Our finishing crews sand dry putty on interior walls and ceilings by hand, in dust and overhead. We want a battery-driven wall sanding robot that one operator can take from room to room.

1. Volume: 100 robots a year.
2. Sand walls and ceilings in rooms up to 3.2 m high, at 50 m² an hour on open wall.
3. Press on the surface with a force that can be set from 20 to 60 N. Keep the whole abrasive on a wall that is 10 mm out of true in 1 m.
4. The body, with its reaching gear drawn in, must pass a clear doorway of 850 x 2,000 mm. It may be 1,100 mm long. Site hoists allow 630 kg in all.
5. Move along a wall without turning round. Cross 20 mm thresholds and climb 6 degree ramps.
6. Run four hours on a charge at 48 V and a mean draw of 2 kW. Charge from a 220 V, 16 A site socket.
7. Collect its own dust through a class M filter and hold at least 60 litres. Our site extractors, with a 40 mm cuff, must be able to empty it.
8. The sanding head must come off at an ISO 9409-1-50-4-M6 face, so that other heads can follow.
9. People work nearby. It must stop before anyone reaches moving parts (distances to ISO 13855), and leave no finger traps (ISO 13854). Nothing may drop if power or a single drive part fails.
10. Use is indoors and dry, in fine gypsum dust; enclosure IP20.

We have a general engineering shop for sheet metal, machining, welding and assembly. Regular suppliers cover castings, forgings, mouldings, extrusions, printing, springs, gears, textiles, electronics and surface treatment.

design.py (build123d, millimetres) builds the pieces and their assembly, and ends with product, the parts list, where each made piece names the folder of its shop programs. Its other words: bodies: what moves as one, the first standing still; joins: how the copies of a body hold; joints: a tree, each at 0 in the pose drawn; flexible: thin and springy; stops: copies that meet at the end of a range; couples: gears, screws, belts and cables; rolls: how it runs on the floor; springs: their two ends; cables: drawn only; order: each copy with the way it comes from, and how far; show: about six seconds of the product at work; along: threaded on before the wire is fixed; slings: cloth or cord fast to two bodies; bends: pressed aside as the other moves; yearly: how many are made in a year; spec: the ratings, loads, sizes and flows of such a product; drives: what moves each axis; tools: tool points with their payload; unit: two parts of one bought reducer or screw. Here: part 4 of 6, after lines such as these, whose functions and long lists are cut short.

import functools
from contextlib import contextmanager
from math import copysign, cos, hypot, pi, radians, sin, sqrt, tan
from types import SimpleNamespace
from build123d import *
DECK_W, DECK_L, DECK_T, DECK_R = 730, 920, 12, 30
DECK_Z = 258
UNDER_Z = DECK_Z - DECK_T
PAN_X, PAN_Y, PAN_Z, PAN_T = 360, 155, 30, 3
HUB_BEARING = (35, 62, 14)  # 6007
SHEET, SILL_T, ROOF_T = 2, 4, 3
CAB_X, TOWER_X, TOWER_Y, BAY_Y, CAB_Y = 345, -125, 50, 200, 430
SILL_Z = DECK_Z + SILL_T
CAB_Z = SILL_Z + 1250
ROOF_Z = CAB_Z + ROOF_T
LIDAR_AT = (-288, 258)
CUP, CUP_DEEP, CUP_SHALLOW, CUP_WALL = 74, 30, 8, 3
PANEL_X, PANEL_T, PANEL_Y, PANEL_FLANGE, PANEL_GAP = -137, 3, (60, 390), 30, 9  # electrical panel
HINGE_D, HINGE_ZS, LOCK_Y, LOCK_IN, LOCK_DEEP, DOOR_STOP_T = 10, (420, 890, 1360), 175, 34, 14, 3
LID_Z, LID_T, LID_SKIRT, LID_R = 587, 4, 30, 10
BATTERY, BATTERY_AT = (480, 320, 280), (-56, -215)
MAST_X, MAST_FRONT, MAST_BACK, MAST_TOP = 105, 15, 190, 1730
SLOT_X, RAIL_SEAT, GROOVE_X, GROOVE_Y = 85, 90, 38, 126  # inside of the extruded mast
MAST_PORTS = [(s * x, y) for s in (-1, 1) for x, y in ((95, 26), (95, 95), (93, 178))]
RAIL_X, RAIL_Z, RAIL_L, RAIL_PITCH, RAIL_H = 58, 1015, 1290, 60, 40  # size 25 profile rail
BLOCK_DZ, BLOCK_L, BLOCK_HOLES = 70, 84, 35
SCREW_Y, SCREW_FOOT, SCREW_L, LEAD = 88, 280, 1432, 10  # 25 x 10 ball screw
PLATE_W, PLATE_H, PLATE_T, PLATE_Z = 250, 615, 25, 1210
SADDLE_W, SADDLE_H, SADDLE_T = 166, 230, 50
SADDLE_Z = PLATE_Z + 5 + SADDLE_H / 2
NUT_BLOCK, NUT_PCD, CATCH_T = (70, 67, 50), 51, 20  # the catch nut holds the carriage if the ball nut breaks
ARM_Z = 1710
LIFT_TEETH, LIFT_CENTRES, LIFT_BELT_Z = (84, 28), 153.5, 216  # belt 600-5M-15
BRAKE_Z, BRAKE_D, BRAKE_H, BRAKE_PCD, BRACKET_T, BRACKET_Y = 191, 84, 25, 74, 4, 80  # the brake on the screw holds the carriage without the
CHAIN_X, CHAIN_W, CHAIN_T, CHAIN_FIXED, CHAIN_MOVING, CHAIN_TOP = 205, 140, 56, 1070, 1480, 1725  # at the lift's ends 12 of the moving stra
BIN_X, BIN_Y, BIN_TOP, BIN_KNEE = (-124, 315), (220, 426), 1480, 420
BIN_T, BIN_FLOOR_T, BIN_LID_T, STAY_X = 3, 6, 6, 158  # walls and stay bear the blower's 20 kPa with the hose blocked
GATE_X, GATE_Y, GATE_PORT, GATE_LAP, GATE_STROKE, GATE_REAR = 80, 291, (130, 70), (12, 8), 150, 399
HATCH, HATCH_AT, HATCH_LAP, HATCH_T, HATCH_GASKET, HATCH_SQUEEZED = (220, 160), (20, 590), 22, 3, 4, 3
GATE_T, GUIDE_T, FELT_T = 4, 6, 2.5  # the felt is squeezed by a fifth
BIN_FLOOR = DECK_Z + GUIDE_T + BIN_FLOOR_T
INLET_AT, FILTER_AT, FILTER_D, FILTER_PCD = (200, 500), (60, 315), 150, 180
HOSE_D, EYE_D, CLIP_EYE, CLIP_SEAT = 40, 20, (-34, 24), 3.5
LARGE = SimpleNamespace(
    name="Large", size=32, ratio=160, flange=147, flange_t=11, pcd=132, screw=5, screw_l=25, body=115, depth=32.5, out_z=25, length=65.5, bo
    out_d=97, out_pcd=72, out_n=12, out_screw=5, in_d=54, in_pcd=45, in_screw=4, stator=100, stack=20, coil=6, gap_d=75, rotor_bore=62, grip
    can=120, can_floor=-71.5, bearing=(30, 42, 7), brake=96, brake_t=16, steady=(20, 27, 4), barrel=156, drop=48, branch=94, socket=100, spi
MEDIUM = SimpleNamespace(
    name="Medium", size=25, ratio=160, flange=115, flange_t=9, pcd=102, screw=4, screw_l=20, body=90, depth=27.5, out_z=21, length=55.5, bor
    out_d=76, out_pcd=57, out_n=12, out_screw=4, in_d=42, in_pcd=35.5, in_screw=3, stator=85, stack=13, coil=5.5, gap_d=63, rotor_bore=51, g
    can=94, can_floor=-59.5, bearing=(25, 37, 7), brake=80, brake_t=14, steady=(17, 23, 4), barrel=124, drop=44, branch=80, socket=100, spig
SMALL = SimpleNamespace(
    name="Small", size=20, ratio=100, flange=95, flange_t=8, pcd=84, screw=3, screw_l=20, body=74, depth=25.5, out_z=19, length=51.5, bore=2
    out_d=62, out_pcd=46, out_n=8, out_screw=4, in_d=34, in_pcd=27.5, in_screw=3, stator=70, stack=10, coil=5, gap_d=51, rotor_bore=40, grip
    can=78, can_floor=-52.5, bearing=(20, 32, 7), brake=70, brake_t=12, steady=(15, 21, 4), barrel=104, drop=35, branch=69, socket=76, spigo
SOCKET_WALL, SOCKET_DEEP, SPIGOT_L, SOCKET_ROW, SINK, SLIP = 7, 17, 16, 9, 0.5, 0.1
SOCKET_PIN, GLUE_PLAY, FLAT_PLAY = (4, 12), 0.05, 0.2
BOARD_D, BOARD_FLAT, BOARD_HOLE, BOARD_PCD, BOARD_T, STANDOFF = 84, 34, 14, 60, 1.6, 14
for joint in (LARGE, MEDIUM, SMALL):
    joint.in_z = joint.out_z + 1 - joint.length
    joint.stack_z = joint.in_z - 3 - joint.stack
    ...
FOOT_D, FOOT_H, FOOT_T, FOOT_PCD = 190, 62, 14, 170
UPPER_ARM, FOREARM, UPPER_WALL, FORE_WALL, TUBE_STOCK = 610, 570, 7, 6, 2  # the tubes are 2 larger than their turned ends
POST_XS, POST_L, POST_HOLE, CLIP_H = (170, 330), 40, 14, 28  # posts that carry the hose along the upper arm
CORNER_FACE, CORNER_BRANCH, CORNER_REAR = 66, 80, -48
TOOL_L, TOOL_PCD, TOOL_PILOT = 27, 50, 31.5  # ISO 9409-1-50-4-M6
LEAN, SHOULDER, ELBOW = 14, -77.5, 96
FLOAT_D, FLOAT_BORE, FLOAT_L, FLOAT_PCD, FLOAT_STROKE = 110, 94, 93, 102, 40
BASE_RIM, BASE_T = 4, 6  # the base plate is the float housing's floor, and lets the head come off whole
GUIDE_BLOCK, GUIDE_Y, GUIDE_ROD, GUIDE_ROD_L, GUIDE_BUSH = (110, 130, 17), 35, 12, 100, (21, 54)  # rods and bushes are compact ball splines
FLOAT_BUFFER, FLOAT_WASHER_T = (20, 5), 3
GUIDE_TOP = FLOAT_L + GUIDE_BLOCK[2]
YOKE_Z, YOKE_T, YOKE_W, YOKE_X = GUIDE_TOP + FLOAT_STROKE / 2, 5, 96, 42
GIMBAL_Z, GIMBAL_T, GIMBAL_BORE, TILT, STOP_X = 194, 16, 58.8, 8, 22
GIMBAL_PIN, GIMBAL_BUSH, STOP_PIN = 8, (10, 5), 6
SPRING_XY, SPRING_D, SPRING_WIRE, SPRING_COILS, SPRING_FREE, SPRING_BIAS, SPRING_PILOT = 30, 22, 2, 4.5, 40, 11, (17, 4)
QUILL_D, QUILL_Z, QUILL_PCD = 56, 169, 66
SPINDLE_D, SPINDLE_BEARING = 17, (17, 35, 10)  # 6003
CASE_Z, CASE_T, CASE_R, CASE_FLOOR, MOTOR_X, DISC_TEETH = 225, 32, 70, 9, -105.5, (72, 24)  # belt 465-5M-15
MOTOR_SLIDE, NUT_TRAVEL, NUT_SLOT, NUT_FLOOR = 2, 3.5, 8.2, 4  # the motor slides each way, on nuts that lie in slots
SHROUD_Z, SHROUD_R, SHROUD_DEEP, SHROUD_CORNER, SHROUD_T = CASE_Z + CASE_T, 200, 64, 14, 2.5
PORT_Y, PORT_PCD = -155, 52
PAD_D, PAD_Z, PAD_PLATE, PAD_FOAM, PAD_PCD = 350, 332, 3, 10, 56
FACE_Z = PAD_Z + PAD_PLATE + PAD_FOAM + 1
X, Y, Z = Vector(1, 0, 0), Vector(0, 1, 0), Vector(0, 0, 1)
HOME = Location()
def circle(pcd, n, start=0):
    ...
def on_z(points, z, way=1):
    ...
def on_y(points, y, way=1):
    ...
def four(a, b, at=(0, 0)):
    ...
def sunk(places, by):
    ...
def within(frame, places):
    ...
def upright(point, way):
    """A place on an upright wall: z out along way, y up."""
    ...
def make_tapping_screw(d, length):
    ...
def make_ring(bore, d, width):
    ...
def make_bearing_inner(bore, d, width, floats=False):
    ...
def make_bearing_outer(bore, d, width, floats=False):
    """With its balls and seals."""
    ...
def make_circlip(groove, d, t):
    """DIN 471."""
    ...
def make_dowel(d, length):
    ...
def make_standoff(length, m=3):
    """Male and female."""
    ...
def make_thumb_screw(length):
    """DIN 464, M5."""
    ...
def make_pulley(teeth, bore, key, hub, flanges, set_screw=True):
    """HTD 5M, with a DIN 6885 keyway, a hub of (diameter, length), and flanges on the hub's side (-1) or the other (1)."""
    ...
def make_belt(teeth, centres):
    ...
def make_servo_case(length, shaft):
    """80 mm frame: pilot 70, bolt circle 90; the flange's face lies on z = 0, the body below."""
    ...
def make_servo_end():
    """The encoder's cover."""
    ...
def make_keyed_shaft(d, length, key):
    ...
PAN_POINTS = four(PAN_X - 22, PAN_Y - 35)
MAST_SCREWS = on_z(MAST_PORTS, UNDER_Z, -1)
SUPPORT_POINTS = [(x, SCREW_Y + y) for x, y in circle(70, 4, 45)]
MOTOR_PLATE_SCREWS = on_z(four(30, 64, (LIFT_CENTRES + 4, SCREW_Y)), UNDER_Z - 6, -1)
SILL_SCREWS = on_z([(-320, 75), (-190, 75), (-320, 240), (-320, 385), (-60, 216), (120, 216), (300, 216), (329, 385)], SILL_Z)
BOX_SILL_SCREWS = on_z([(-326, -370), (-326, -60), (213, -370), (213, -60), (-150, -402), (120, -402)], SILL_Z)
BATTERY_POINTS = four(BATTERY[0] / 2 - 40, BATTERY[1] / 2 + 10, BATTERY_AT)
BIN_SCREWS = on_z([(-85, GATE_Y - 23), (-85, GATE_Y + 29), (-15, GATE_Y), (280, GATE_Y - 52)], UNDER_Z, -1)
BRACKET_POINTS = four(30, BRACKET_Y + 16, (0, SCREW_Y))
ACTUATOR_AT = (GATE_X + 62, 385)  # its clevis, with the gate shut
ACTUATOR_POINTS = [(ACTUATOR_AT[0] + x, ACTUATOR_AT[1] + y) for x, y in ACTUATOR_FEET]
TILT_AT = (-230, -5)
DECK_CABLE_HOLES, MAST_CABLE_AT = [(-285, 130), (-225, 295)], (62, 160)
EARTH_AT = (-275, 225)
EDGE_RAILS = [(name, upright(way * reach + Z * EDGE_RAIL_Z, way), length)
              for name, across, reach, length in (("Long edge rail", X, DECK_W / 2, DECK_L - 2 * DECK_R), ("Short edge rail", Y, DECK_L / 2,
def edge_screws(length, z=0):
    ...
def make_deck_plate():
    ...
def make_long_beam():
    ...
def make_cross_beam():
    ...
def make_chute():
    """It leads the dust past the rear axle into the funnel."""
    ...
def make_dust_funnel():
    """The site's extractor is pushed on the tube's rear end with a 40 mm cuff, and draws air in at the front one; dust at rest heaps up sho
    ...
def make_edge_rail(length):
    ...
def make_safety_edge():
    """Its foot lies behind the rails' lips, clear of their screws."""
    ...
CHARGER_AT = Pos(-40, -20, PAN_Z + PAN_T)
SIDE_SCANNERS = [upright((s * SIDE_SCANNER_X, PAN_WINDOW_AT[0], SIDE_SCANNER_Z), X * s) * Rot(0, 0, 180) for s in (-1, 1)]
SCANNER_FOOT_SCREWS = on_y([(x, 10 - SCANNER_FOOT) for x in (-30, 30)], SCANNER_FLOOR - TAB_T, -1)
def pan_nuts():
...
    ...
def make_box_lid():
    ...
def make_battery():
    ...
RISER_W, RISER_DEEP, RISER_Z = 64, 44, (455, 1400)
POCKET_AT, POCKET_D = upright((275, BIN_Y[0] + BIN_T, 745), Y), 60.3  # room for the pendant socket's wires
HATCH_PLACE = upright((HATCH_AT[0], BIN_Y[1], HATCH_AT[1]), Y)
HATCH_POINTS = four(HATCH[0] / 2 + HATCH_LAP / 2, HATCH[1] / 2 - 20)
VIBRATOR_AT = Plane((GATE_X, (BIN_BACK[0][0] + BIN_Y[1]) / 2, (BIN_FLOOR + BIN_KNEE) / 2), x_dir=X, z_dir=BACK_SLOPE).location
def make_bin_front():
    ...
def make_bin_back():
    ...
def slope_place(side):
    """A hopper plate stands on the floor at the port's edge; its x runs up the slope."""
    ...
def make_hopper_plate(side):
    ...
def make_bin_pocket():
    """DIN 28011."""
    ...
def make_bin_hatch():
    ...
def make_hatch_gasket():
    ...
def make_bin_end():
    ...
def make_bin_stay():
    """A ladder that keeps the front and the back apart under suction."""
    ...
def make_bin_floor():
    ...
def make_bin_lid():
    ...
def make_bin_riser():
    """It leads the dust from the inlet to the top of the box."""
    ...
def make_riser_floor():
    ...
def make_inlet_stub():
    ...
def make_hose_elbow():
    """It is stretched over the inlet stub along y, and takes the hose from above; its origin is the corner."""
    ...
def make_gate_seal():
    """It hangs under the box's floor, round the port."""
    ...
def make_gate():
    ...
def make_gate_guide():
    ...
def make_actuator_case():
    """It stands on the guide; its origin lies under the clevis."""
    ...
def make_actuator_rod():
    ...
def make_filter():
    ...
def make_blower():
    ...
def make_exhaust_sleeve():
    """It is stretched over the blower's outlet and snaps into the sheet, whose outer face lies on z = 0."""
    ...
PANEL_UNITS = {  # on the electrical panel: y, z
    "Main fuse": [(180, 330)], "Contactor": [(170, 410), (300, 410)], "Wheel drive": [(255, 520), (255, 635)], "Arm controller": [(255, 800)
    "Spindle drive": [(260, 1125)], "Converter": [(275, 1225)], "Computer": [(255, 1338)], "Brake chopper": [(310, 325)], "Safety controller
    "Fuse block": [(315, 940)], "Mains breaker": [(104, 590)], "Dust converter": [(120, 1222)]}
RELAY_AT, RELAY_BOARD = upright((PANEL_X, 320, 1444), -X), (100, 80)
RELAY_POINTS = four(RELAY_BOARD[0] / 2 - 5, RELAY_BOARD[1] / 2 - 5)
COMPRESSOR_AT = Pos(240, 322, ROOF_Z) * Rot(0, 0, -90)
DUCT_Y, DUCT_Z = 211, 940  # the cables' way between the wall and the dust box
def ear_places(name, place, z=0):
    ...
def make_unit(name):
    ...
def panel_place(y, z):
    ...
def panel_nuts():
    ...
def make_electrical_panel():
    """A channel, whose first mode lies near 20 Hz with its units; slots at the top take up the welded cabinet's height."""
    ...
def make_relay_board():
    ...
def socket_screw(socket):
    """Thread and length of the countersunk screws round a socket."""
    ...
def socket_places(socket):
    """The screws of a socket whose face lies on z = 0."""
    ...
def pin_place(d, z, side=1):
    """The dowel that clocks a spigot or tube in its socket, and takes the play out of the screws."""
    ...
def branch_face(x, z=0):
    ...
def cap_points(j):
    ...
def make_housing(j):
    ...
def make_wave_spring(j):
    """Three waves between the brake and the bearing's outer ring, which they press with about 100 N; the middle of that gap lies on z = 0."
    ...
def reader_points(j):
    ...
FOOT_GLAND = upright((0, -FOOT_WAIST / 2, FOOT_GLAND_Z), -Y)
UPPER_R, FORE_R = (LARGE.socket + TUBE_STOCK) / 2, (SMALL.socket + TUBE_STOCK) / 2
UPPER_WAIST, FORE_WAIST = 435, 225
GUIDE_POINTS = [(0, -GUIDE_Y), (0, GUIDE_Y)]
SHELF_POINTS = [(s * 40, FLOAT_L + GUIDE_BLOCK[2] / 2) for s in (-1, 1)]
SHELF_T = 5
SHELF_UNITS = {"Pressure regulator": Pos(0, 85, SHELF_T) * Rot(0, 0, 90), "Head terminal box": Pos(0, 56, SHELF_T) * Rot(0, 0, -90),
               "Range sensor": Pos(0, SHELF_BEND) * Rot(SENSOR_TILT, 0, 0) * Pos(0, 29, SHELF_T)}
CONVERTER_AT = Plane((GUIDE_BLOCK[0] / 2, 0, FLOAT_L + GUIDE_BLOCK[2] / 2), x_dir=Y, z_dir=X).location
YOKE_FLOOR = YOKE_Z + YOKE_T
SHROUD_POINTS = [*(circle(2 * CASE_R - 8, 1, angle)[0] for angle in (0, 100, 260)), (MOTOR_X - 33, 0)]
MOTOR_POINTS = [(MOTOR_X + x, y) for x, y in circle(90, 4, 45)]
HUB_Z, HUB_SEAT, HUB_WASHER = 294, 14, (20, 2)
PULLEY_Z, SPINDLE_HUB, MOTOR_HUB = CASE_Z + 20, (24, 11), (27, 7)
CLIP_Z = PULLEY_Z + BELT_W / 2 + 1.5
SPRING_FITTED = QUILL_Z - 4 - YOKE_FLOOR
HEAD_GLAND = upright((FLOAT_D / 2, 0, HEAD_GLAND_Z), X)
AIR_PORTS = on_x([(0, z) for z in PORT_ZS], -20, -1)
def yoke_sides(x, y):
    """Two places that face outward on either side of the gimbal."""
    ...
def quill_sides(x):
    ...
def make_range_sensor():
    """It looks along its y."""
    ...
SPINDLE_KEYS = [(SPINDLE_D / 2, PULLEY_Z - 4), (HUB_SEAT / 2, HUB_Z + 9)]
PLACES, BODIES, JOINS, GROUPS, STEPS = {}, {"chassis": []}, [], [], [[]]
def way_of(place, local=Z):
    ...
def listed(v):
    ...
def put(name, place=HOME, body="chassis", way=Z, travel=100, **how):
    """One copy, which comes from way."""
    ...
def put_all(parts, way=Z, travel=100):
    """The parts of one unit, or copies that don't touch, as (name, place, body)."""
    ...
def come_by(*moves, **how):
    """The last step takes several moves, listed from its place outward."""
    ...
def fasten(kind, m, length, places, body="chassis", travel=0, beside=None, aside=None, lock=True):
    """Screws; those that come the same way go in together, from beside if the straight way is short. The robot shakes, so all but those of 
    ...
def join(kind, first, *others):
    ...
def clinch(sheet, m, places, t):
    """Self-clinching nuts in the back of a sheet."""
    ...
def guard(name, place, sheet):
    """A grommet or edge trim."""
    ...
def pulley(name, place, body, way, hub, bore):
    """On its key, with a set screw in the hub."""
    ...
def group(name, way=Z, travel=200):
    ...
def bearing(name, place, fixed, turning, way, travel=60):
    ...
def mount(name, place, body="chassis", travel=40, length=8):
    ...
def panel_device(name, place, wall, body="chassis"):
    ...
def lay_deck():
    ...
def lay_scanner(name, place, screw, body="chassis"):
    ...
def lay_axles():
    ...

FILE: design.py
def lay_lift():
    axis, saddle = Pos(0, SCREW_Y), Pos(0, 0, SADDLE_Z)
    put_all([("Fixed support", axis * Pos(0, 0, DECK_Z), "chassis"), ("Fixed support rings", axis * Pos(0, 0, DECK_Z), "lift screw")], Z, 60)
    with group("mast", Z, 150):
        put("Mast")
        for s in (-1, 1):
            put_all([("Lift rail", Pos(s * RAIL_X, RAIL_SEAT, RAIL_Z), "chassis"), *(("Rail block", Pos(s * RAIL_X, RAIL_SEAT, SADDLE_Z + t * BLOCK_DZ), "carriage") for t in (-1, 1))], -Y)
        covered = [p for p in RAIL_POINTS if abs(p[1] - SADDLE_Z) < BLOCK_DZ + BLOCK_L]
        fasten("Cap", 6, 25, on_y([p for p in RAIL_POINTS if p not in covered], RAIL_SEAT - 13, -1))
        fasten("Cap", 6, 25, on_y(covered, RAIL_SEAT - 13, -1), aside={f"Rail block-{k}": [0, 0, -400] for k in range(1, 5)})
        put_all([("End stop", p, "chassis") for p in END_STOPS], -Y)
        fasten("Cap", 6, 25, on_y([(p.position.X, p.position.Z) for p in END_STOPS], RAIL_SEAT - 13, -1))
        put_all([("Limit switch", Pos(x, GROOVE_Y, z), "chassis") for x, z in LIMIT_AT], -Y, 130)
        fasten("Cap", 3, 10, on_y([(x, z + dz) for x, z in LIMIT_AT for dz in (-12, 12)], GROOVE_Y - 3, -1))
        with group("lift screw", -Y, 150):
            put_all([("Ball screw", axis * Pos(0, 0, SCREW_FOOT), "lift screw"), *((name, axis * saddle * Pos(0, 0, -NUT_BLOCK[2] / 2), "carriage") for name in ("Ball nut", "Catch nut"))])
            put("Nut block", axis * saddle, "carriage", Z, 460)
            fasten("Cap", 6, 45, within(axis * saddle, on_z(NUT_POINTS, -NUT_BLOCK[2] / 2 - 12 - CATCH_T, -1)), "carriage")
        put("Saddle", saddle, "carriage", -Y)
        fasten("Cap", 6, 20, within(saddle, on_y(BLOCK_POINTS, SADDLE_T - GRIP, -1)), "carriage")
        fasten("Cap", 8, 25, within(saddle, on_y(NUT_BLOCK_POINTS, SADDLE_T - GRIP, -1)), "carriage")
    fasten("Cap", 10, 35, MAST_SCREWS)
    fasten("Cap", 6, 25, on_z(SUPPORT_POINTS, DECK_Z + 14), travel=36, beside=-Y * 150)  # last, so that the support follows the nut
    join("press", "Fixed support rings-1", "Ball screw-1")
    with group("mast head", Z, 60):
        put("Mast head", Pos(0, 0, MAST_TOP))
        put_all([("Floating support", axis * Pos(0, 0, MAST_TOP), "chassis"), ("Floating support ring", axis * Pos(0, 0, SCREW_FOOT + SCREW_L), "lift screw")], -Z, 30)
        fasten("Cap", 6, 22, on_z(SUPPORT_POINTS, MAST_TOP - 11, -1))
    join("press", "Floating support ring-1", "Ball screw-1")
    fasten("Countersunk", 8, 30, on_z(MAST_PORTS, MAST_TOP + 12))
    motor = Pos(LIFT_CENTRES, SCREW_Y, UNDER_Z) * Rot(0, 180, 0)
    with group("lift servo", -Z, 220):
        put("Motor plate")
        put_all([("Lift servo", motor, "chassis"), ("Lift servo cover", motor * Pos(0, 0, -165), "chassis"), ("Lift servo shaft", motor, "lift motor")])
        fasten("Cap", 5, 14, within(motor, on_z(circle(90, 4, 45), -8, -1)))
    fasten("Cap", 6, 16, MOTOR_PLATE_SCREWS)
    pulley("Lift motor pulley", motor * Pos(0, 0, UNDER_Z - LIFT_BELT_Z), "lift motor", -Z, LIFT_HUB, 19)
    join("press", "Ball screw-1", *put_all([("Shaft key", axis * Pos(0, 8, z), "lift screw") for z in SCREW_KEY_ZS], Y, 20))
    pulley("Screw pulley", axis * Pos(0, 0, LIFT_BELT_Z), "lift screw", -Z, LIFT_HUB, 17)
    put("Lift belt", axis * Pos(0, 0, LIFT_BELT_Z), in_place="wound")
    put("Brake bracket", axis, way=-Z, travel=90)
    fasten("Cap", 6, 14, on_z(BRACKET_POINTS, UNDER_Z - BRACKET_T, -1))
    brake = axis * Pos(0, 0, BRAKE_Z)
    put_all([("Screw brake", brake, "chassis"), ("Screw brake disc", brake, "lift screw")], -Z, 30)
    fasten("Cap", 4, 30, within(brake, on_z(BRAKE_POINTS, -BRAKE_H, -1)))
    guard("Mast grommet", on_z([MAST_CABLE_AT], UNDER_Z, -1)[0], "Deck plate-1")
    # The ends of the bellows hold by hook and loop tape, so that they come off for greasing
    join("glue", put("Lower bellows", Pos(0, 0, DECK_Z), way=-Y), "Deck plate-1", "Saddle-1")
    join("glue", put("Upper bellows", saddle * Pos(0, 0, SADDLE_H / 2), way=-Y), "Mast head-1", "Saddle-1")
    with group("carriage plate", -Y, 80):
        put("Carriage plate", Pos(0, 0, PLATE_Z), "carriage")
        put("Chain arm", HOME, "carriage", Y, 20)
        fasten("Cap", 5, 12, on_y(CHAIN_ARM_POINTS, 4), "carriage")
    fasten("Countersunk", 10, 45, on_y([(x, z + SADDLE_Z) for x, z in SADDLE_POINTS], -PLATE_T, -1), "carriage")
    mount("Arm junction box", JUNCTION_AT, "carriage", length=10)
    with group("belly pan", -Z, 250):
        clinch(put("Belly pan"), 4, pan_nuts(), PAN_T)
        for side, place in zip(("left", "right"), SIDE_SCANNERS):
            with group(side + " scanner", -way_of(place), 80):
                put("Scanner bracket", place)
                lay_scanner("Safety scanner", place, 8)
            fasten("Cap", 4, 10, within(place, SCANNER_FOOT_SCREWS))
        mount("Charger", CHARGER_AT, travel=100)
    fasten("Cap", 6, 14, on_z(PAN_POINTS, UNDER_Z - PAN_T, -1), travel=240)
    mount("Tilt sensor", Pos(*TILT_AT, DECK_Z), length=10)


def lay_cabinet():
    with group("cabinet", Y, 400):
        sill = put("Cabinet sill")
        left, right = put("Cabinet left"), put("Cabinet right", way=Y)
        clinch(left, 4, left_nuts(), SHEET)
        clinch(right, 4, right_nuts(), SHEET)
        clinch(right, 5, [WALL_CLIP_AT], SHEET)
        join("weld", sill, left, right)  # MIG, stitched
        join("weld", left, right)
        roof = put("Cabinet roof")
        clinch(roof, 4, roof_nuts(), ROOF_T)
        join("weld", roof, left, right)
        join("weld", roof, *put_all([("Tab", p, "chassis") for p in TOP_TABS], Z, 40))
        for sheet, tabs, way in ((sill, PANEL_TABS[:3], Z), (roof, PANEL_TABS[3:], -Z)):
            join("weld", sheet, *put_all([("Tab", p, "chassis") for p in tabs], way, 40))
        join("weld", left, *put_all([("Door stop", p, "chassis") for p in DOOR_EDGES], X, 20))
        join("weld", left, *put_all([("Hinge pin", p, "chassis") for p in HINGES], -X, 20))
        guard("Tube grommet", Pos(*ROOF_TUBE_AT, ROOF_Z), roof)
        guard("Roof grommet", Pos(*ROOF_CABLE_AT, ROOF_Z), roof)
        guard("Tower edge trim", TOWER_WINDOW_AT, left)
        guard("Chain edge trim", CHAIN_WINDOW_AT, right)
        put("Stop plate", STOP_PLACE, way=-Y, travel=20)
        panel_device("Emergency stop button", STOP_PLACE * Pos(0, 0, 1), SHEET + 1)
        # The cups are bonded with an elastic adhesive, which lets them grow with heat
        join("glue", put("Socket cup", SMALL_CUPS[0], way=Y, travel=40), left)
        panel_device("Charging socket", SMALL_CUPS[0] * Pos(0, 0, -CUP_DEEP), CUP_WALL)
        join("glue", put("Shallow cup", SHALLOW_CUP_AT, way=Y, travel=40), right)
        panel_device("Pendant socket", SHALLOW_CUP_AT * Pos(0, 0, -CUP_SHALLOW), CUP_WALL)
        panel_device("Push button", BUTTONS[0], SHEET)
        panel_device("Piezo button", BUTTONS[2], SHEET)
        for place in FLAP_PLACES:
            put_all([("Service flap", place, "chassis"), ("Flap lock", place, "chassis")], -Y, 40)
            fasten("Button", 4, 8, within(place, on_z(FLAP_POINTS, 4)), lock=False)
        mount("Side range sensor", GUARD_AT)
        lay_scanner("Wall scanner", SCANNER_AT, 8)
        put("Wall clip", WALL_CLIP_AT, way=-Y, travel=20)
        fasten("Button", 5, 8, [WALL_CLIP_AT * Pos(0, 0, CLIP_SEAT)], travel=60)
        put_all([("Lidar", Pos(*LIDAR_AT, ROOF_Z), "chassis"), ("Lidar window", Pos(*LIDAR_AT, ROOF_Z), "chassis")], Z, 30)
        fasten("Cap", 4, 12, on_z(LIDAR_POINTS, ROOF_Z + 6))
        put("Lidar hood", way=Z, travel=130)
        put_all([("Hood screw", p, "chassis") for p in on_z(HOOD_POINTS, CAB_Z, -1)], -Z, 24)
    fasten("Cap", 6, 14, SILL_SCREWS)
    for at in DECK_CABLE_HOLES:
        guard("Deck grommet", Pos(*at, SILL_Z), "Deck plate-1")
    earth = Pos(*EARTH_AT, SILL_Z)  # on bare metal, with a screw of its own
    put("Earth washer", earth, travel=10)
    for k, turn in enumerate((-90, 90)):
        put("Earth terminal", earth * Pos(0, 0, 0.7 + 0.8 * k) * Rot(0, 0, turn), travel=10)
    fasten("Cap", 6, 16, [earth * Pos(0, 0, 2.3)], lock=False)
    put("Energy chain", way=X, travel=200)
    fasten("Cap", 4, 8, on_y(chain_points(CHAIN_MOVING), 8), "carriage", beside=X * 150)
    fasten("Cap", 4, 8, on_y(chain_points(CHAIN_FIXED), BAY_Y - 4, -1))
    with group("electrical panel", Y, 420):
        panel = put("Electrical panel")
        clinch(panel, 4, panel_nuts(), PANEL_T)
        guard("Duct edge trim", panel_place(DUCT_Y, DUCT_Z), panel)
        for name, places in PANEL_UNITS.items():
            for at in places:
                mount(name, panel_place(*at))
        put_all([("Relay board standoff", RELAY_AT * Pos(*p), "chassis") for p in RELAY_POINTS], -X, 20)
        put("Relay board", RELAY_AT * Pos(0, 0, STANDOFF), way=-X, travel=20)
        fasten("Cap", 3, 6, within(RELAY_AT, on_z(RELAY_POINTS, STANDOFF + BOARD_T)), lock=False)
    for screws, inward in ((PANEL_SCREWS[:3], Z), (PANEL_SCREWS[3:], -Z)):
        fasten("Cap", 4, 8, screws)
        come_by(-X * 160, Y * 25 + inward * 100, -X * 100)  # through the door's opening


def lay_door():
    with group("door"):
        door = put("Cabinet door", body="door")
        join("weld", door, *put_all([("Hinge socket", p, "door") for p in HINGES], -X, 20))
        for name, place in (("Socket cup", SMALL_CUPS[1]), ("Button cup", PANEL_CUP_AT)):
            join("glue", put(name, place, "door", X, 40), door)
        panel_device("Key switch", SMALL_CUPS[1] * Pos(0, 0, -CUP_DEEP), CUP_WALL, "door")
        panel_device("Push button", BUTTONS[1], SHEET, "door")
        for x in PANEL_BUTTON_XS:
            panel_device("Push button", PANEL_CUP_AT * Pos(x, 0, -CUP_DEEP), CUP_WALL, "door")
        for name, place in LOCKS.items():
            put_all([("Door lock", place, "door"), ("Door lock insert", place, name)], -X, 30)
            put("Panel nut", place * Pos(0, 0, -SHEET), "door", X, 30)
    come_by(Z * 25, -X * 100, turn={"at": listed(HINGES[0].position), "axis": listed(-Z), "angle": 90})  # it is hung open, and swung shut
    for name, place in LOCKS.items():
        put("Lock cam", place, name, X, 20)
        fasten("Button", 5, 8, within(place, on_z([(0, 0)], -LOCK_DEEP - 3.1, -1)), name)


def lay_dust():
    put("Gate", Pos(0, 0, DECK_Z + 0.1), "gate", Y, 220)
    put("Gate guide", way=Z, travel=20)
    with group("dust box", Y, 280):
        floor, front = put("Bin floor"), put("Bin front", way=-Y)
        riser = put("Bin riser", way=Y)
        join("weld", put("Bin pocket", POCKET_AT, way=Y), front)
        stub, stay = put("Inlet stub", upright((INLET_AT[0], BIN_Y[0] + BIN_T, INLET_AT[1]), -Y), way=-Y, travel=50), put("Bin stay", way=Y)
        join("weld", front, floor, riser, stub, stay)  # TIG, tight
        join("weld", put("Riser floor", Pos(INLET_AT[0], BIN_Y[0] + BIN_T, RISER_Z[0]), way=Y), riser)
        slopes = [put(f"Hopper plate {side}", slope_place(s), way=Y) for side, s in (("left", -1), ("right", 1))]
        back = put("Bin back", way=Y)
        clinch(back, 5, within(HATCH_PLACE, on_z(HATCH_POINTS, 0)), BIN_T)
        clinch(back, 4, ear_places("Vibrator", VIBRATOR_AT), BIN_T)
        join("weld", back, floor, stay, *slopes)
        join("weld", front, *slopes)
        for x, s in ((BIN_X[0], -1), (BIN_X[1] - BIN_T, 1)):
            join("weld", put("Bin end", Pos(x, 0, 0), way=X * s), front, back)
        join("weld", put("Bin lid"), front, back)
        join("glue", floor, put("Gate seal", Pos(GATE_X, GATE_Y, BIN_FLOOR - BIN_FLOOR_T), way=-Z, travel=10))
        mount("Vibrator", VIBRATOR_AT)
    come_by(Z * 2.5, Y * 280)
    fasten("Cap", 6, 25, BIN_SCREWS)  # their thread lock also seals the holes
    join("press", put("Hose elbow", Pos(*HOSE_AT, INLET_AT[1]), way=-Y, travel=32), stub)  # stretched on, with a clip round it
    mount("Compressor", COMPRESSOR_AT)
    ram = Pos(*ACTUATOR_AT, DECK_Z + GUIDE_T)
    put_all([("Gate actuator", ram, "chassis"), ("Gate actuator rod", ram, "gate")])
    come_by(Z * 2.5, Y * 90)
    fasten("Cap", 4, 8, on_z(ACTUATOR_POINTS, DECK_Z + GUIDE_T + 4), beside=Y * 80)
    fasten("Cap", 4, 16, on_z([ACTUATOR_AT], DECK_Z + 16.3), "gate", 34, Y * 100)
    seat = Pos(*FILTER_AT, BIN_TOP + BIN_LID_T)
    put("Filter cartridge", seat, way=Z, travel=400)
    blower = put("Blower", BLOWER_AT, way=Z, travel=120)
    fasten("Cap", 6, 16, within(seat, on_z(circle(FILTER_PCD, 4, 45), 10)), lock=False)
    with group("top housing", Z, 240):
        housing = put("Top housing")
        for name, y, s in (("Top end", BAY_Y, -1), ("Top rear", CAB_Y - SHEET, 1)):
            join("weld", put(name, Pos(0, y, 0), way=Y * s, travel=30), housing)  # TIG
    fasten("Button", 4, 8, TOP_SCREWS, lock=False)
    sleeve = put("Exhaust sleeve", EXHAUST_AT, way=Y, travel=55)
    join("snap", sleeve, "Top rear-1")
    join("press", sleeve, blower)
    with group("rear panel", Y, 60):
        clinch(put("Rear panel"), 4, rear_nuts(), SHEET)
        mount("Hatch switch", HATCH_SWITCH_AT)
        put("Cabinet fan", FAN_AT, way=-Y, travel=40)
        fasten("Button", 4, 8, within(FAN_AT, on_z(four(52.5, 52.5), 0)), lock=False)
    fasten("Button", 4, 8, REAR_SCREWS, lock=False)
    join("glue", put("Hatch gasket", HATCH_PLACE, way=Y, travel=20), back)
    put("Bin hatch", HATCH_PLACE * Pos(0, 0, HATCH_SQUEEZED), way=Y, travel=20)
    mount("Hatch key", HATCH_KEY_AT, length=6)
    put_all([("Thumb screw", p, "chassis") for p in within(HATCH_PLACE, on_z(HATCH_POINTS, HATCH_SQUEEZED + HATCH_T))], Y, 20)


def lay_box():
    with group("box skirt", -Y, 700):
        sill = put("Box sill")
        for name, straps in (("Box skirt left", STRAPS[:2]), ("Box skirt right", STRAPS[2:])):
            skirt = put(name)
            join("weld", skirt, sill, *put_all([("Box strap", p, "chassis") for p in straps], Z, 60))  # MIG
    fasten("Cap", 6, 14, BOX_SILL_SCREWS)
    put("Battery", Pos(*BATTERY_AT, DECK_Z), way=Z, travel=320)
    fasten("Cap", 8, 16, on_z(BATTERY_POINTS, DECK_Z + 4))
    with group("box wall", Z, 340):
        wall = put("Box wall")
        clinch(wall, 4, within(ISOLATOR_AT, on_z(four(36, 36), 0)), SHEET)
        join("weld", wall, *put_all([("Tab", p, "chassis") for p in LID_TABS], Z, 40))
        join("glue", put("Grip cup", GRIP_CUP_AT, way=X, travel=40), wall)
        put("Isolator", ISOLATOR_AT, way=-X, travel=50)
        fasten("Button", 4, 8, within(ISOLATOR_AT, on_z(four(36, 36), 4)), lock=False)
    fasten("Button", 4, 8, STRAP_SCREWS, lock=False)
    with group("box lid", Z, 60):
        join("clamp", put("Box lid"), put("Lid brush", way=Y, travel=12))
    fasten("Button", 4, 8, on_z(LID_POINTS, LID_Z), lock=False)


# The arm's frames, from the foot outward
ARM_UP = Vector(sin(radians(LEAN)), 0, cos(radians(LEAN)))


def arm_way(angle):
    return Y.cross(ARM_UP) * cos(radians(angle)) + Y * sin(radians(angle))


def joint_frame(j, crossing, branch, output):
    return Plane(crossing + output * j.drop, x_dir=branch, z_dir=output).location


def socket_of(j, frame):
    return frame * branch_face(j.branch, -j.drop)


def reach_of(j):
    return j.drop + j.face_z


UPPER_WAY, FORE_WAY = arm_way(SHOULDER), arm_way(SHOULDER + ELBOW)
FOOT = upright((0, -PLATE_T, ARM_Z), -Y)
AT_1 = FOOT.position - Y * (FOOT_H + reach_of(LARGE))
AT_2 = AT_1 + ARM_UP * (LARGE.branch + reach_of(LARGE))
AT_3 = AT_2 + UPPER_WAY * UPPER_ARM
AT_CORNER = AT_3 - ARM_UP * (reach_of(MEDIUM) + CORNER_FACE)
AT_4 = AT_CORNER + FORE_WAY * FOREARM
AT_5 = AT_4 + ARM_UP * (reach_of(SMALL) + SMALL.branch)
AT_6 = AT_5 - Y * (reach_of(SMALL) + SMALL.branch)
CORNER = Plane(AT_CORNER, x_dir=FORE_WAY, z_dir=ARM_UP).location
HEAD = Plane(AT_6 + X * (reach_of(SMALL) + TOOL_L), x_dir=Y, z_dir=X).location
FRAMES = [joint_frame(LARGE, AT_1, ARM_UP, Y), joint_frame(LARGE, AT_2, UPPER_WAY, -ARM_UP), joint_frame(MEDIUM, AT_3, -UPPER_WAY, -ARM_UP),
          joint_frame(SMALL, AT_4, -FORE_WAY, ARM_UP), joint_frame(SMALL, AT_5, -ARM_UP, -Y), joint_frame(SMALL, AT_6, Y, X)]
AXES = [SimpleNamespace(name=name, j=j, frame=frame, socket=socket, holder=holder, driven=driven) for frame, (name, j, socket, holder, driven) in zip(FRAMES, [
    ("base", LARGE, FOOT * Pos(0, 0, FOOT_H), "shoulder link", "carriage"),
    ("shoulder", LARGE, socket_of(LARGE, FRAMES[0]), "upper arm", "shoulder link"),
    ("elbow", MEDIUM, CORNER * Pos(0, 0, CORNER_FACE), "upper arm", "forearm"),
    ("wrist 1", SMALL, socket_of(SMALL, FRAMES[4]), "forearm", "first wrist link"),
    ("wrist 2", SMALL, socket_of(SMALL, FRAMES[5]), "first wrist link", "second wrist link"),
    ("wrist 3", SMALL, HEAD * Pos(0, 0, -TOOL_L) * Rot(180, 0, 0), "second wrist link", "tool")])]


def lay_joint(axis, way):
    """One joint, built on the bench; it joins the arm from way."""
    j, frame, fixed, driven, rotor = axis.j, axis.frame, axis.holder, axis.driven, axis.name + " rotor"
    n, up = j.name, way_of(frame)
    output = axis.socket * Rot(180, 0, 0) * Pos(0, 0, -j.face_z)
    back = frame * Pos(0, 0, j.ring_z) * Rot(180, 0, 0)
    with group(axis.name + " joint", way, 60):
        housing = put(n + " housing", frame, fixed)
        with group(axis.name + " cartridge", up, 150):
            can = put(n + " motor can", frame, fixed)
            stator = put(n + " stator", frame, fixed, up, 90)
            with group(axis.name + " gear", up, 120):  # its pilot finds the can before the magnets reach the stator
                shaft = put(n + " rotor shaft", frame, rotor)
                steady = bearing(n + " tube bearing", frame * Pos(0, 0, j.steady_z), rotor, driven, up, 40)
                gear = put_all([(n + " reducer", frame, fixed), (n + " reducer output", output, driven), (n + " reducer input", frame, rotor)], up, 20)
                fasten("Cap", j.in_screw, j.grip + 5, within(frame, on_z(circle(j.in_pcd, 6), j.in_z - j.grip, -1)), rotor)
                magnets = put(n + " rotor", frame, rotor, -up, 80)
                _, inner = bearing(n + " rotor bearing", frame * Pos(0, 0, j.can_floor - j.bearing[2]), fixed, rotor, -up, 40)
            put(n + " wave spring", frame * Pos(0, 0, (j.brake_z + j.can_floor - j.bearing[2]) / 2), fixed, -up, 30)
            join("press", shaft, inner, steady[0])
            join("glue", stator, can)
            join("glue", magnets, shaft)
            join("glue", put_all([(n + " brake", frame, fixed), (n + " brake disc", frame, rotor)], -up, 30)[1], shaft)  # retaining compound keeps the flats from fretting
            fasten("Cap", 3, 25 if j is LARGE else 20, within(frame, on_z(circle(j.brake - 10, 3), j.ring_z, -1)), fixed)
            join("glue", put(n + " motor encoder ring", frame * Pos(0, 0, j.ring_z - 5), rotor, -up, 20), shaft)
        fasten("Cap", j.screw, j.screw_l, within(frame, on_z(circle(j.pcd, 12, 15), j.flange_t)), fixed)
        join("press", put(n + " joint seal", frame * Pos(0, 0, j.mouth_z - 5), fixed, up, 20), housing)
        flange = put(n + " output flange", output, driven, up, 20)
        fasten("Cap", j.out_screw, 16 if j is LARGE else 14, within(output, on_z(circle(j.out_pcd, j.out_n), j.face_z)), driven)
        tube = put(n + " cable tube", output, driven, up, 170)
        join("press", tube, flange)
        join("glue", tube, steady[1], put(n + " output encoder ring", output * Pos(0, 0, j.ring_z - 10.5), driven, -up, 30))
        put("Encoder reader", frame * Pos(0, reader_points(j)[0][1], j.ring_z) * Rot(180, 0, 0), fixed, -up, 30)
        fasten("Cap", 3, 12, within(frame, on_z(reader_points(j), j.ring_z - 7, -1)), fixed, lock=False)
        put_all([("Board standoff", back * Pos(*p), fixed) for p in circle(BOARD_PCD, 3, 60)], -up, 30)
        put("Drive board", back * Pos(0, 0, STANDOFF), fixed, -up, 20)
        fasten("Cap", 3, 6, within(back, on_z(circle(BOARD_PCD, 3, 60), STANDOFF + BOARD_T)), fixed, lock=False)
        axis.cap = lay_cap(j, frame * Pos(0, 0, j.rear_z), fixed)
    axis.housing, axis.gear, axis.motor = housing, gear, [stator, magnets]


def lay_cap(j, rim, body):
    cap = put(j.name + " cap", rim, body, -way_of(rim), 40)
    fasten("Cap", 3, 12, within(rim, on_z(cap_points(j), -5, -1)), body, lock=False)
    return cap


def lock_socket(face, socket, body, holder):
    pin = within(face, pin_place(socket + 2 * SOCKET_WALL - 2 * SOCKET_PIN[1], -SOCKET_ROW))[0]
    join("press", put("Socket dowel", pin, body, way_of(pin), SOCKET_PIN[1] + 2), holder)
    fasten("Countersunk", *socket_screw(socket), within(face, sunk(socket_places(socket), SINK)), body)


SLEEVE_FRAMES = {name: Plane(at, x_dir=way, z_dir=way.cross(ARM_UP)).location for name, at, way in (("shoulder", AT_1, -Y), ("upper", AT_2, UPPER_WAY), ("fore", AT_CORNER, FORE_WAY))}
HOSE_POSTS = [SLEEVE_FRAMES["upper"] * Plane((x, 0, -UPPER_R), x_dir=Y, z_dir=-Z).location for x in POST_XS]
HOSE_CLIPS = [post * Pos(0, 0, POST_L) for post in HOSE_POSTS]
HOSE_CLAMPS = [CORNER * branch_face(x) * Rot(0, 0, 158) for x in (310, 410)]


def lay_arm():
    base, shoulder, elbow, wrist_1, wrist_2, wrist_3 = AXES
    join("press", "Carriage plate-1", *put_all([("Foot dowel", FOOT * Pos(x, y, -12), "carriage") for x, y in circle(FOOT_PCD, 2)], -Y, 30))
    holder = put("Arm foot", FOOT, "carriage", -Y, 30)
    put("Cable gland", FOOT * FOOT_GLAND, "carriage", -Z, 12)
    fasten("Cap", 10, 35, within(FOOT, on_z(circle(FOOT_PCD, 4, 45), FOOT_T)), "carriage")
    for axis in (base, shoulder):
        lay_joint(axis, way_of(axis.socket))
        lock_socket(axis.socket, LARGE.spigot, axis.driven, holder)
        holder = axis.housing
    root = socket_of(LARGE, shoulder.frame)
    upper = put("Upper arm tube", root * Pos(0, 0, -SOCKET_DEEP), "upper arm", UPPER_WAY, 30)
    lock_socket(root, LARGE.socket, "upper arm", shoulder.housing)
    lay_joint(elbow, UPPER_WAY)
    lock_socket(socket_of(MEDIUM, elbow.frame), MEDIUM.socket, "upper arm", elbow.housing)
    join("glue", upper, shoulder.housing, elbow.housing)  # retaining compound, which lets go with heat
    corner = put("Elbow corner", CORNER, "forearm", -ARM_UP, 30)
    lock_socket(elbow.socket, MEDIUM.spigot, "forearm", corner)
    lay_cap(MEDIUM, CORNER * Pos(0, 0, CORNER_REAR), "forearm")
    root = CORNER * branch_face(CORNER_BRANCH)
    fore = put("Forearm tube", root * Pos(0, 0, -SOCKET_DEEP), "forearm", FORE_WAY, 30)
    lock_socket(root, SMALL.socket, "forearm", corner)
    for place in HOSE_CLAMPS:
        join("clamp", put("Hose clamp", place, "forearm", FORE_WAY, 260), fore)
    lay_joint(wrist_1, FORE_WAY)
    lock_socket(socket_of(SMALL, wrist_1.frame), SMALL.socket, "forearm", wrist_1.housing)
    join("glue", fore, corner, wrist_1.housing)
    for before, axis in ((wrist_1, wrist_2), (wrist_2, wrist_3)):
        lay_joint(axis, way_of(before.frame))
        lock_socket(before.socket, SMALL.spigot, before.driven, axis.housing)
    with group("tool flange", X, 30):  # the dowel is pressed in on the bench, over an anvil in the flange's socket
        flange = put("Tool flange", HEAD, "tool")
        join("press", put("Tool dowel", HEAD * Pos(TOOL_PCD / 2, 0, -7), "tool", X, 20), flange)
    lock_socket(wrist_3.socket, SMALL.spigot, "tool", flange)
    for name, title, body, tube, waist in (("shoulder", "Shoulder", "shoulder link", None, 0), ("upper", "Upper arm", "upper arm", upper, UPPER_WAIST), ("fore", "Forearm", "forearm", fore, FORE_WAIST)):
        frame = SLEEVE_FRAMES[name]
        halves = [put(f"{title} sleeve {side}", frame, body, way_of(frame) * s, 140) for side, s in (("left", -1), ("right", 1))]
        join("sew", *halves)  # the lower seam is a zip, so that the sleeve comes off
        if tube:
            join("tie", put(title + " strap", frame * branch_face(waist), body, in_place="tied"), *halves)
        else:
            join("glue", base.cap, *halves)
    for post, clip in zip(HOSE_POSTS, HOSE_CLIPS):
        put("Hose post", post, "upper arm", way_of(post), 50)
        put("Hose clip", clip, "upper arm", way_of(post), 20)
        fasten("Button", 5, 8, [clip * Pos(0, 0, CLIP_SEAT)], "upper arm", 60)


SPRINGS = []

def lay_head():
    def at(x=0, y=0, z=0):
        return HEAD * Pos(x, y, z)

    def pilots(z, way, body):
        places = within(HEAD, on_z(four(SPRING_XY, SPRING_XY), z, way))
        put_all([("Spring pilot", p, body) for p in places], X * way, 20)
        fasten("Button", 5, 8, sunk(places, -SPRING_PILOT[1]), body)

    put("Float housing", HEAD, "tool", X, 30)
    put("Cable gland", HEAD * HEAD_GLAND, "tool", Y, 12)
    with group("float unit", X, 100):
        guide = put("Guide block", HEAD, "tool")
        for x, y in GUIDE_POINTS:
            bush, shaft = put_all([("Ball bush", at(x, y, GUIDE_TOP - 1 - GUIDE_BUSH[1]), "tool"), ("Guide rod", at(x, y, YOKE_Z), "yoke")], X, 100)
            join("glue", guide, bush)  # retaining compound
            end = at(x, y, YOKE_Z - GUIDE_ROD_L)
            join("press", put("Float buffer", end, "yoke", -X, 20), shaft)
            put("Float washer", end, "yoke", -X, 20)
        fasten("Countersunk", 5, 12, within(HEAD, on_z(GUIDE_POINTS, YOKE_Z - GUIDE_ROD_L - FLOAT_WASHER_T, -1)), "yoke")
        put_all([("Float cylinder", HEAD, "tool"), ("Float cylinder rod", HEAD, "yoke")], -X, 50)
        fasten("Cap", 5, 20, within(HEAD, on_z(four(14, 14), GUIDE_TOP - 6)), "tool")
        put_all([("Air fitting", HEAD * p, "tool") for p in AIR_PORTS], -Y, 10)
    fasten("Cap", 4, 20, within(HEAD, on_z(circle(FLOAT_PCD, 4, 45), GUIDE_TOP - 6)), "tool")
    put("Load cell", at(z=YOKE_Z), "yoke", X, 20)
    yoke = put("Yoke", HEAD, "yoke", X, 20)
    for place in within(HEAD, yoke_sides(0, YOKE_W / 2)):
        join("press", put("Yoke bush", place, "yoke", -way_of(place), 10), yoke)
    fasten("Cap", 6, 12, within(HEAD, on_z([(0, 0), *GUIDE_POINTS], YOKE_FLOOR)), "yoke")
    pilots(YOKE_FLOOR, 1, "yoke")
    for (x, y), name in zip(four(SPRING_XY, SPRING_XY), 2 * ("Lower gimbal spring", "Gimbal spring")):
        SPRINGS.append({"copy": put(name, at(x, y, YOKE_FLOOR), "yoke", X, 90), "from": ["yoke", listed(at(x, y, YOKE_FLOOR).position)], "to": ["shroud", listed(at(x, y, YOKE_FLOOR + SPRING_FITTED).position)]})
    with group("spindle", X, 100):
        quill = put("Spindle housing", HEAD, "shroud")
        for place in within(HEAD, quill_sides(QUILL_D / 2 - 0.5 - GIMBAL_BUSH[1])):
            join("press", put("Gimbal bush", place, "shroud", way_of(place), 10), quill)
        rings = [bearing("Spindle bearing", at(z=z), "shroud", "disc", X * s, 30) for z, s in ((QUILL_Z + 4, -1), (CASE_Z - SPINDLE_BEARING[2], 1))]
        spindle = put("Spindle", HEAD, "disc", -X, 180)
        for outer, inner in rings:
            join("press", outer, quill)
            join("press", inner, spindle)
        keys = [at(0, r - 0.5, z) for r, z in SPINDLE_KEYS]
        join("press", put("Shaft key", keys[0], "disc", Z, 20), spindle)
        put("Drive case", HEAD, "shroud", X, 120)
        fasten("Cap", 4, 12, within(HEAD, on_z(circle(QUILL_PCD, 4, 45), CASE_Z - 6, -1)), "shroud")
        ring = put("Gimbal ring", at(z=GIMBAL_Z), "gimbal", -X, 50)
        for place in within(HEAD, quill_sides(QUILL_D / 2 - 9.7)):
            join("press", put("Inner gimbal pin", place, "gimbal", way_of(place), 30), ring)
        put("Spring plate", at(z=QUILL_Z), "shroud", -X, 20)
        fasten("Cap", 4, 10, within(HEAD, on_z(circle(46, 4), QUILL_Z - 4, -1)), "shroud")
        pilots(QUILL_Z - 4, -1, "shroud")
        motor = at(MOTOR_X, 0, CASE_Z)
        with group("sanding motor", -X, 40):
            put_all([("Sanding motor", motor, "shroud"), ("Sanding motor cover", motor * Pos(0, 0, -96), "shroud"), ("Sanding motor shaft", motor, "sanding motor")])
            pulley("Sanding motor pulley", at(MOTOR_X, 0, PULLEY_Z), "sanding motor", X, MOTOR_HUB, 14)
        put_all([("Nut M5", at(x, y, CASE_Z + NUT_FLOOR), "shroud") for x, y in MOTOR_POINTS], X, CASE_T)
        fasten("Cap", 5, 18, within(HEAD, on_z(MOTOR_POINTS, CASE_Z - 8, -1)), "shroud", 130)
    for name, x in (("Outer gimbal pin", 0), ("Gimbal stop pin", STOP_X)):
        for place in within(HEAD, yoke_sides(x, YOKE_W / 2 + YOKE_T - 20)):
            join("press", put(name, place, "gimbal", way_of(place), 30), ring)
    # The pulleys have one flange each, on opposite sides: with the motor slid in, the belt drops over the small one, and the large one into the belt
    put("Spindle belt", at(z=PULLEY_Z) * Rot(0, 0, 180), "shroud", X, 110)
    put("Spindle pulley", at(z=PULLEY_Z), "disc", X, 110)
    join("snap", put("Spindle circlip", at(z=CLIP_Z + 0.05), "disc", X, 90), spindle)
    with group("shroud", X, 100):
        shroud = put("Shroud", HEAD, "shroud")
        port = put("Hose port", at(0, PORT_Y, SHROUD_Z), "shroud", -X, 20)
        fasten("Button", 4, 8, within(at(0, PORT_Y), on_z(circle(PORT_PCD, 3, 90), SHROUD_Z + SHROUD_T)), "shroud")
        join("press", put("Hose cuff", at(0, PORT_Y, SHROUD_Z), "shroud", -X, 50), port)  # stretched on, with a clip round it
        join("glue", shroud, put("Shroud band", at(z=SHROUD_Z + SHROUD_CORNER), "shroud", -X, 50), put("Brush ring", HEAD, "shroud", X, 20))
    fasten("Button", 4, 8, within(HEAD, on_z(SHROUD_POINTS, SHROUD_Z + SHROUD_T)), "shroud")
    join("press", put("Spindle seal", at(z=SHROUD_Z + SHROUD_T), "disc", X, 80), spindle)
    put("Hub washer", at(z=HUB_Z - HUB_WASHER[1]), "disc", X, 60)
    join("press", put("Shaft key", keys[1], "disc", Z, 20), spindle)
    put("Pad hub", HEAD, "disc", X, 60)
    put("Pad washer", at(z=PAD_Z + 2), "disc", X, 20)
    fasten("Cap", 6, 16, within(HEAD, on_z([(0, 0)], PAD_Z + 5)), "disc")
    plate = put("Pad plate", at(z=PAD_Z), "disc", X, 20)
    fasten("Cap", 5, 10, within(HEAD, on_z(circle(PAD_PCD, 4, 45), PAD_Z + PAD_PLATE)), "disc")
    join("glue", put("Pad foam", at(z=PAD_Z + PAD_PLATE), "disc", X, 20), plate, put("Abrasive disc", at(z=FACE_Z - 1), "disc", X, 20))
    mount("Head converter", HEAD * CONVERTER_AT, "tool", length=10)
    for shelf, s, names in (("Sensor shelf", 1, ("Head terminal box", "Range sensor")), ("Valve shelf", -1, ("Pressure regulator",))):
        place = HEAD * Plane((0, s * GUIDE_BLOCK[1] / 2, 0), x_dir=X * -s, z_dir=Y * s).location
        put(shelf, place, "tool", Z * s, 20)
        fasten("Cap", 5, 12, within(place, on_z(SHELF_POINTS, SHELF_T)), "tool")
        for name in names:
            mount(name, place * SHELF_UNITS[name], "tool")


def lay_tool():
    """The head is built on the bench, and screwed to its base plate from behind."""
    put("Base plate", HEAD, "tool", X, 30)
    fasten("Cap", 6, 14, within(HEAD, on_z(circle(TOOL_PCD, 4, 45), BASE_T)), "tool")
    with group("sanding head", X, 100):
        lay_head()
    points = circle(FLOAT_PCD, 4, 45)
    for pair, s in ((points[:2], 1), (points[2:], -1)):
        fasten("Cap", 4, 12, within(HEAD, on_z(pair, 0, -1)), "tool", beside=way_of(HEAD, Y) * 100 * s)


def lay_edge():
    for name, place, length in EDGE_RAILS:
        put(name, place, way=way_of(place), travel=20)
        fasten("Button", 4, 8, within(place, edge_screws(length, 2)))
    put("Safety edge", in_place="wound")  # a length of profile, laid round the deck and clipped behind the rails' lips


for lay in (lay_deck, lay_axles, lay_lift, lay_cabinet, lay_door, lay_dust, lay_box, lay_arm, lay_tool, lay_edge):
    lay()


def copies(name, piece):
    return [Compound.cast(piece.wrapped.Moved(place.wrapped)) for place in PLACES[name]]


if __name__ == "__main__":
    assembly = Compound(children=[
        *copies("Deck plate", make_deck_plate()),  # Deck plate
        *copies("Long beam", make_long_beam()),  # Long beam
        *copies("Cross beam", make_cross_beam()),  # Cross beam
        *copies("Chute", make_chute()),  # Chute
        *copies("Dust funnel", make_dust_funnel()),  # Dust funnel
        *copies("Safety edge", make_safety_edge()),  # Safety edge
        *copies("Long edge rail", make_edge_rail(DECK_L - 2 * DECK_R)),  # Long edge rail
        *copies("Short edge rail", make_edge_rail(DECK_W - 2 * DECK_R)),  # Short edge rail
        *copies("Belly pan", make_belly_pan()),  # Belly pan
        *copies("Scanner bracket", make_scanner_bracket()),  # Scanner bracket
        *copies("Axle bar", make_axle_bar()),  # Axle bar
        *copies("Axle cheek", make_axle_cheek()),  # Axle cheek
        *copies("Fender", make_fender()),  # Fender
        *copies("Pivot lug", make_pivot_lug()),  # Pivot lug
        *copies("Pivot pin", make_pivot_pin()),  # Pivot pin
        *copies("Pivot bush", make_pivot_bush()),  # Pivot bush
        *copies("Pivot circlip", make_circlip(15.2, 21, 1)),  # Pivot circlip
        *copies("Axle spacer", make_axle_spacer()),  # Axle spacer
        *copies("Axle buffer", make_axle_buffer()),  # Axle buffer
        *copies("Hub housing", make_hub_housing()),  # Hub housing
        *copies("Wheel shaft", make_wheel_shaft()),  # Wheel shaft
        *copies("Hub bearing inner ring", make_bearing_inner(*HUB_BEARING)),  # Hub bearing inner ring
        *copies("Hub bearing outer ring", make_bearing_outer(*HUB_BEARING)),  # Hub bearing outer ring
        *copies("Spindle bearing inner ring", make_bearing_inner(*SPINDLE_BEARING)),  # Spindle bearing inner ring
        *copies("Spindle bearing outer ring", make_bearing_outer(*SPINDLE_BEARING)),  # Spindle bearing outer ring
        *copies("Large rotor bearing inner ring", make_bearing_inner(*LARGE.bearing, floats=True)),  # Large rotor bearing inner ring
        *copies("Large rotor bearing outer ring", make_bearing_outer(*LARGE.bearing, floats=True)),  # Large rotor bearing outer ring
        *copies("Large wave spring", make_wave_spring(LARGE)),  # Large wave spring
        *copies("Medium rotor bearing inner ring", make_bearing_inner(*MEDIUM.bearing, floats=True)),  # Medium rotor bearing inner ring
        *copies("Medium rotor bearing outer ring", make_bearing_outer(*MEDIUM.bearing, floats=True)),  # Medium rotor bearing outer ring
        *copies("Medium wave spring", make_wave_spring(MEDIUM)),  # Medium wave spring
        *copies("Small rotor bearing inner ring", make_bearing_inner(*SMALL.bearing, floats=True)),  # Small rotor bearing inner ring
        *copies("Small rotor bearing outer ring", make_bearing_outer(*SMALL.bearing, floats=True)),  # Small rotor bearing outer ring
        *copies("Small wave spring", make_wave_spring(SMALL)),  # Small wave spring
        *copies("Large tube bearing inner ring", make_bearing_inner(*LARGE.steady)),  # Large tube bearing inner ring
        *copies("Large tube bearing outer ring", make_bearing_outer(*LARGE.steady)),  # Large tube bearing outer ring
        *copies("Medium tube bearing inner ring", make_bearing_inner(*MEDIUM.steady)),  # Medium tube bearing inner ring
        *copies("Medium tube bearing outer ring", make_bearing_outer(*MEDIUM.steady)),  # Medium tube bearing outer ring
        *copies("Small tube bearing inner ring", make_bearing_inner(*SMALL.steady)),  # Small tube bearing inner ring
        *copies("Small tube bearing outer ring", make_bearing_outer(*SMALL.steady)),  # Small tube bearing outer ring
        *copies("Hub circlip", make_circlip(33, 41, 1.5)),  # Hub circlip
        *copies("Wheel gearmotor", make_gearmotor_case()),  # Wheel gearmotor
        *copies("Wheel gearmotor shaft", make_gearmotor_shaft()),  # Wheel gearmotor shaft
        *copies("Left-hand wheel", make_mecanum_frame(-1)),  # Left-hand wheel
        *copies("Left-hand roller", make_mecanum_roller()),  # Left-hand roller
        *copies("Right-hand wheel", make_mecanum_frame(1)),  # Right-hand wheel
        *copies("Right-hand roller", make_mecanum_roller()),  # Right-hand roller
        *copies("Hub cap", make_hub_cap()),  # Hub cap
        *copies("Mast", make_mast()),  # Mast
        *copies("Mast dowel", make_dowel(8, 24)),  # Mast dowel
        *copies("Mast head", make_mast_head()),  # Mast head
        *copies("Lift rail", make_rail()),  # Lift rail
        *copies("Rail block", make_rail_block()),  # Rail block
        *copies("End stop", make_end_stop()),  # End stop
        *copies("Limit switch", make_limit_switch()),  # Limit switch
        *copies("Ball screw", make_ball_screw()),  # Ball screw
        *copies("Ball nut", make_ball_nut()),  # Ball nut
        *copies("Catch nut", make_catch_nut()),  # Catch nut
        *copies("Fixed support", make_fixed_support()),  # Fixed support
        *copies("Fixed support rings", make_fixed_support_rings()),  # Fixed support rings
        *copies("Floating support", make_floating_support()),  # Floating support
        *copies("Floating support ring", make_ring(20, 28, 14)),  # Floating support ring
        *copies("Saddle", make_saddle()),  # Saddle
        *copies("Nut block", make_nut_block()),  # Nut block
        *copies("Carriage plate", make_carriage_plate()),  # Carriage plate
        *copies("Chain arm", make_chain_arm()),  # Chain arm
        *copies("Energy chain", make_energy_chain()),  # Energy chain
        *copies("Lower bellows", make_bellows(SADDLE_Z - SADDLE_H / 2 - DECK_Z, 23)),  # Lower bellows
        *copies("Upper bellows", make_bellows(MAST_TOP - SADDLE_Z - SADDLE_H / 2, 26)),  # Upper bellows
        *copies("Motor plate", make_motor_plate()),  # Motor plate
        *copies("Lift servo", make_servo_case(165, 19)),  # Lift servo
        *copies("Lift servo cover", make_servo_end()),  # Lift servo cover
        *copies("Lift servo shaft", make_keyed_shaft(19, 40, 6)),  # Lift servo shaft
        *copies("Lift motor pulley", make_pulley(LIFT_TEETH[1], 19, 6, LIFT_HUB, (-1, 1))),  # Lift motor pulley
        *copies("Screw pulley", make_pulley(LIFT_TEETH[0], 17, 5, LIFT_HUB, ())),  # Screw pulley
        *copies("Lift belt", make_belt(LIFT_TEETH, LIFT_CENTRES)),  # Lift belt
        *copies("Brake bracket", make_brake_bracket()),  # Brake bracket
        *copies("Screw brake", make_screw_brake()),  # Screw brake
        *copies("Screw brake disc", make_screw_brake_disc()),  # Screw brake disc
        *copies("Cabinet sill", make_cabinet_sill()),  # Cabinet sill
        *copies("Cabinet left", make_cabinet_left()),  # Cabinet left
        *copies("Cabinet door", make_cabinet_door()),  # Cabinet door
        *copies("Door stop", make_door_stop()),  # Door stop
        *copies("Hinge pin", make_hinge_pin()),  # Hinge pin
        *copies("Hinge socket", make_hinge_socket()),  # Hinge socket
        *copies("Door lock", make_door_lock()),  # Door lock
        *copies("Door lock insert", make_lock_insert()),  # Door lock insert
        *copies("Lock cam", make_lock_cam()),  # Lock cam
        *copies("Cabinet right", make_cabinet_right()),  # Cabinet right
        *copies("Cabinet roof", make_cabinet_roof()),  # Cabinet roof
        *copies("Rear panel", make_rear_panel()),  # Rear panel
        *copies("Cabinet fan", make_fan()),  # Cabinet fan
        *copies("Top housing", make_top_housing()),  # Top housing
        *copies("Top end", make_top_end()),  # Top end
        *copies("Top rear", make_top_rear()),  # Top rear
        *copies("Tab", make_tab()),  # Tab
        *copies("Lidar hood", make_lidar_hood()),  # Lidar hood
        *copies("Hood screw", make_tapping_screw(4.2, 16)),  # Hood screw
        *copies("Lidar", make_lidar_base()),  # Lidar
        *copies("Lidar window", make_lidar_window()),  # Lidar window
        *copies("Socket cup", make_socket_cup()),  # Socket cup
        *copies("Shallow cup", make_shallow_cup()),  # Shallow cup
        *copies("Button cup", make_button_cup()),  # Button cup
        *copies("Grip cup", make_grip_cup()),  # Grip cup
        *copies("Push button", make_panel_device(30, 12, 30)),  # Push button
        *copies("Piezo button", make_panel_device(30, 12, 14)),  # Piezo button
        *copies("Charging socket", make_panel_device(36, 16, 30)),  # Charging socket
        *copies("Pendant socket", make_panel_device(28, 18, 10)),  # Pendant socket
        *copies("Key switch", make_panel_device(30, 20, 30)),  # Key switch
        *copies("Emergency stop button", make_stop_button()),  # Emergency stop button
        *copies("Stop plate", make_stop_plate()),  # Stop plate
        *copies("Panel nut", make_panel_nut()),  # Panel nut
        *copies("Service flap", make_service_flap()),  # Service flap
        *copies("Flap lock", make_flap_lock()),  # Flap lock
        *copies("Isolator", make_isolator()),  # Isolator
        *copies("Box wall", make_box_wall()),  # Box wall
        *copies("Box skirt left", make_box_skirt_left()),  # Box skirt left
        *copies("Box skirt right", make_box_skirt_right()),  # Box skirt right
        *copies("Box sill", make_box_sill()),  # Box sill
        *copies("Box strap", make_box_strap()),  # Box strap
        *copies("Box lid", make_box_lid()),  # Box lid
        *copies("Lid brush", make_lid_brush()),  # Lid brush
        *copies("Battery", make_battery()),  # Battery
        *copies("Bin front", make_bin_front()),  # Bin front
        *copies("Bin back", make_bin_back()),  # Bin back
        *copies("Bin end", make_bin_end()),  # Bin end
        *copies("Bin stay", make_bin_stay()),  # Bin stay
        *copies("Hopper plate left", make_hopper_plate(-1)),  # Hopper plate left
        *copies("Hopper plate right", make_hopper_plate(1)),  # Hopper plate right
        *copies("Bin pocket", make_bin_pocket()),  # Bin pocket
        *copies("Bin hatch", make_bin_hatch()),  # Bin hatch
        *copies("Hatch gasket", make_hatch_gasket()),  # Hatch gasket
        *copies("Thumb screw", make_thumb_screw(12)),  # Thumb screw
        *copies("Vibrator", make_unit("Vibrator")),  # Vibrator
        *copies("Bin riser", make_bin_riser()),  # Bin riser
        *copies("Riser floor", make_riser_floor()),  # Riser floor
        *copies("Bin floor", make_bin_floor()),  # Bin floor
        *copies("Bin lid", make_bin_lid()),  # Bin lid
        *copies("Inlet stub", make_inlet_stub()),  # Inlet stub
        *copies("Gate seal", make_gate_seal()),  # Gate seal
        *copies("Hose elbow", make_hose_elbow()),  # Hose elbow
        *copies("Gate", make_gate()),  # Gate
        *copies("Gate guide", make_gate_guide()),  # Gate guide
        *copies("Gate actuator", make_actuator_case()),  # Gate actuator
        *copies("Gate actuator rod", make_actuator_rod()),  # Gate actuator rod
        *copies("Filter cartridge", make_filter()),  # Filter cartridge
        *copies("Blower", make_blower()),  # Blower
        *copies("Exhaust sleeve", make_exhaust_sleeve()),  # Exhaust sleeve
        *copies("Electrical panel", make_electrical_panel()),  # Electrical panel
        *copies("Wheel drive", make_unit("Wheel drive")),  # Wheel drive
        *copies("Lift drive", make_unit("Lift drive")),  # Lift drive
        *copies("Spindle drive", make_unit("Spindle drive")),  # Spindle drive
        *copies("Arm controller", make_unit("Arm controller")),  # Arm controller
        *copies("Computer", make_unit("Computer")),  # Computer
        *copies("Safety controller", make_unit("Safety controller")),  # Safety controller
        *copies("Converter", make_unit("Converter")),  # Converter
        *copies("Dust converter", make_unit("Dust converter")),  # Dust converter
        *copies("Contactor", make_unit("Contactor")),  # Contactor
        *copies("Main fuse", make_unit("Main fuse")),  # Main fuse
        *copies("Fuse block", make_unit("Fuse block")),  # Fuse block
        *copies("Mains breaker", make_unit("Mains breaker")),  # Mains breaker
        *copies("Brake chopper", make_unit("Brake chopper")),  # Brake chopper
        *copies("Compressor", make_unit("Compressor")),  # Compressor
        *copies("Charger", make_unit("Charger")),  # Charger
        *copies("Tilt sensor", make_unit("Tilt sensor")),  # Tilt sensor
        *copies("Arm junction box", make_unit("Arm junction box")),  # Arm junction box
        *copies("Side range sensor", make_unit("Side range sensor")),  # Side range sensor
        *copies("Safety scanner", make_scanner()),  # Safety scanner
        *copies("Wall scanner", make_scanner()),  # Wall scanner
        *copies("Hatch switch", make_unit("Hatch switch")),  # Hatch switch
        *copies("Hatch key", make_unit("Hatch key")),  # Hatch key
        *copies("Pressure regulator", make_unit("Pressure regulator")),  # Pressure regulator
        *copies("Head terminal box", make_unit("Head terminal box")),  # Head terminal box
        *copies("Head converter", make_unit("Head converter")),  # Head converter
        *copies("Range sensor", make_range_sensor()),  # Range sensor
        *copies("Relay board", make_relay_board()),  # Relay board
        *copies("Relay board standoff", make_standoff(STANDOFF)),  # Relay board standoff
        *copies("Board standoff", make_standoff(STANDOFF)),  # Board standoff
        *copies("Large housing", make_housing(LARGE)),  # Large housing
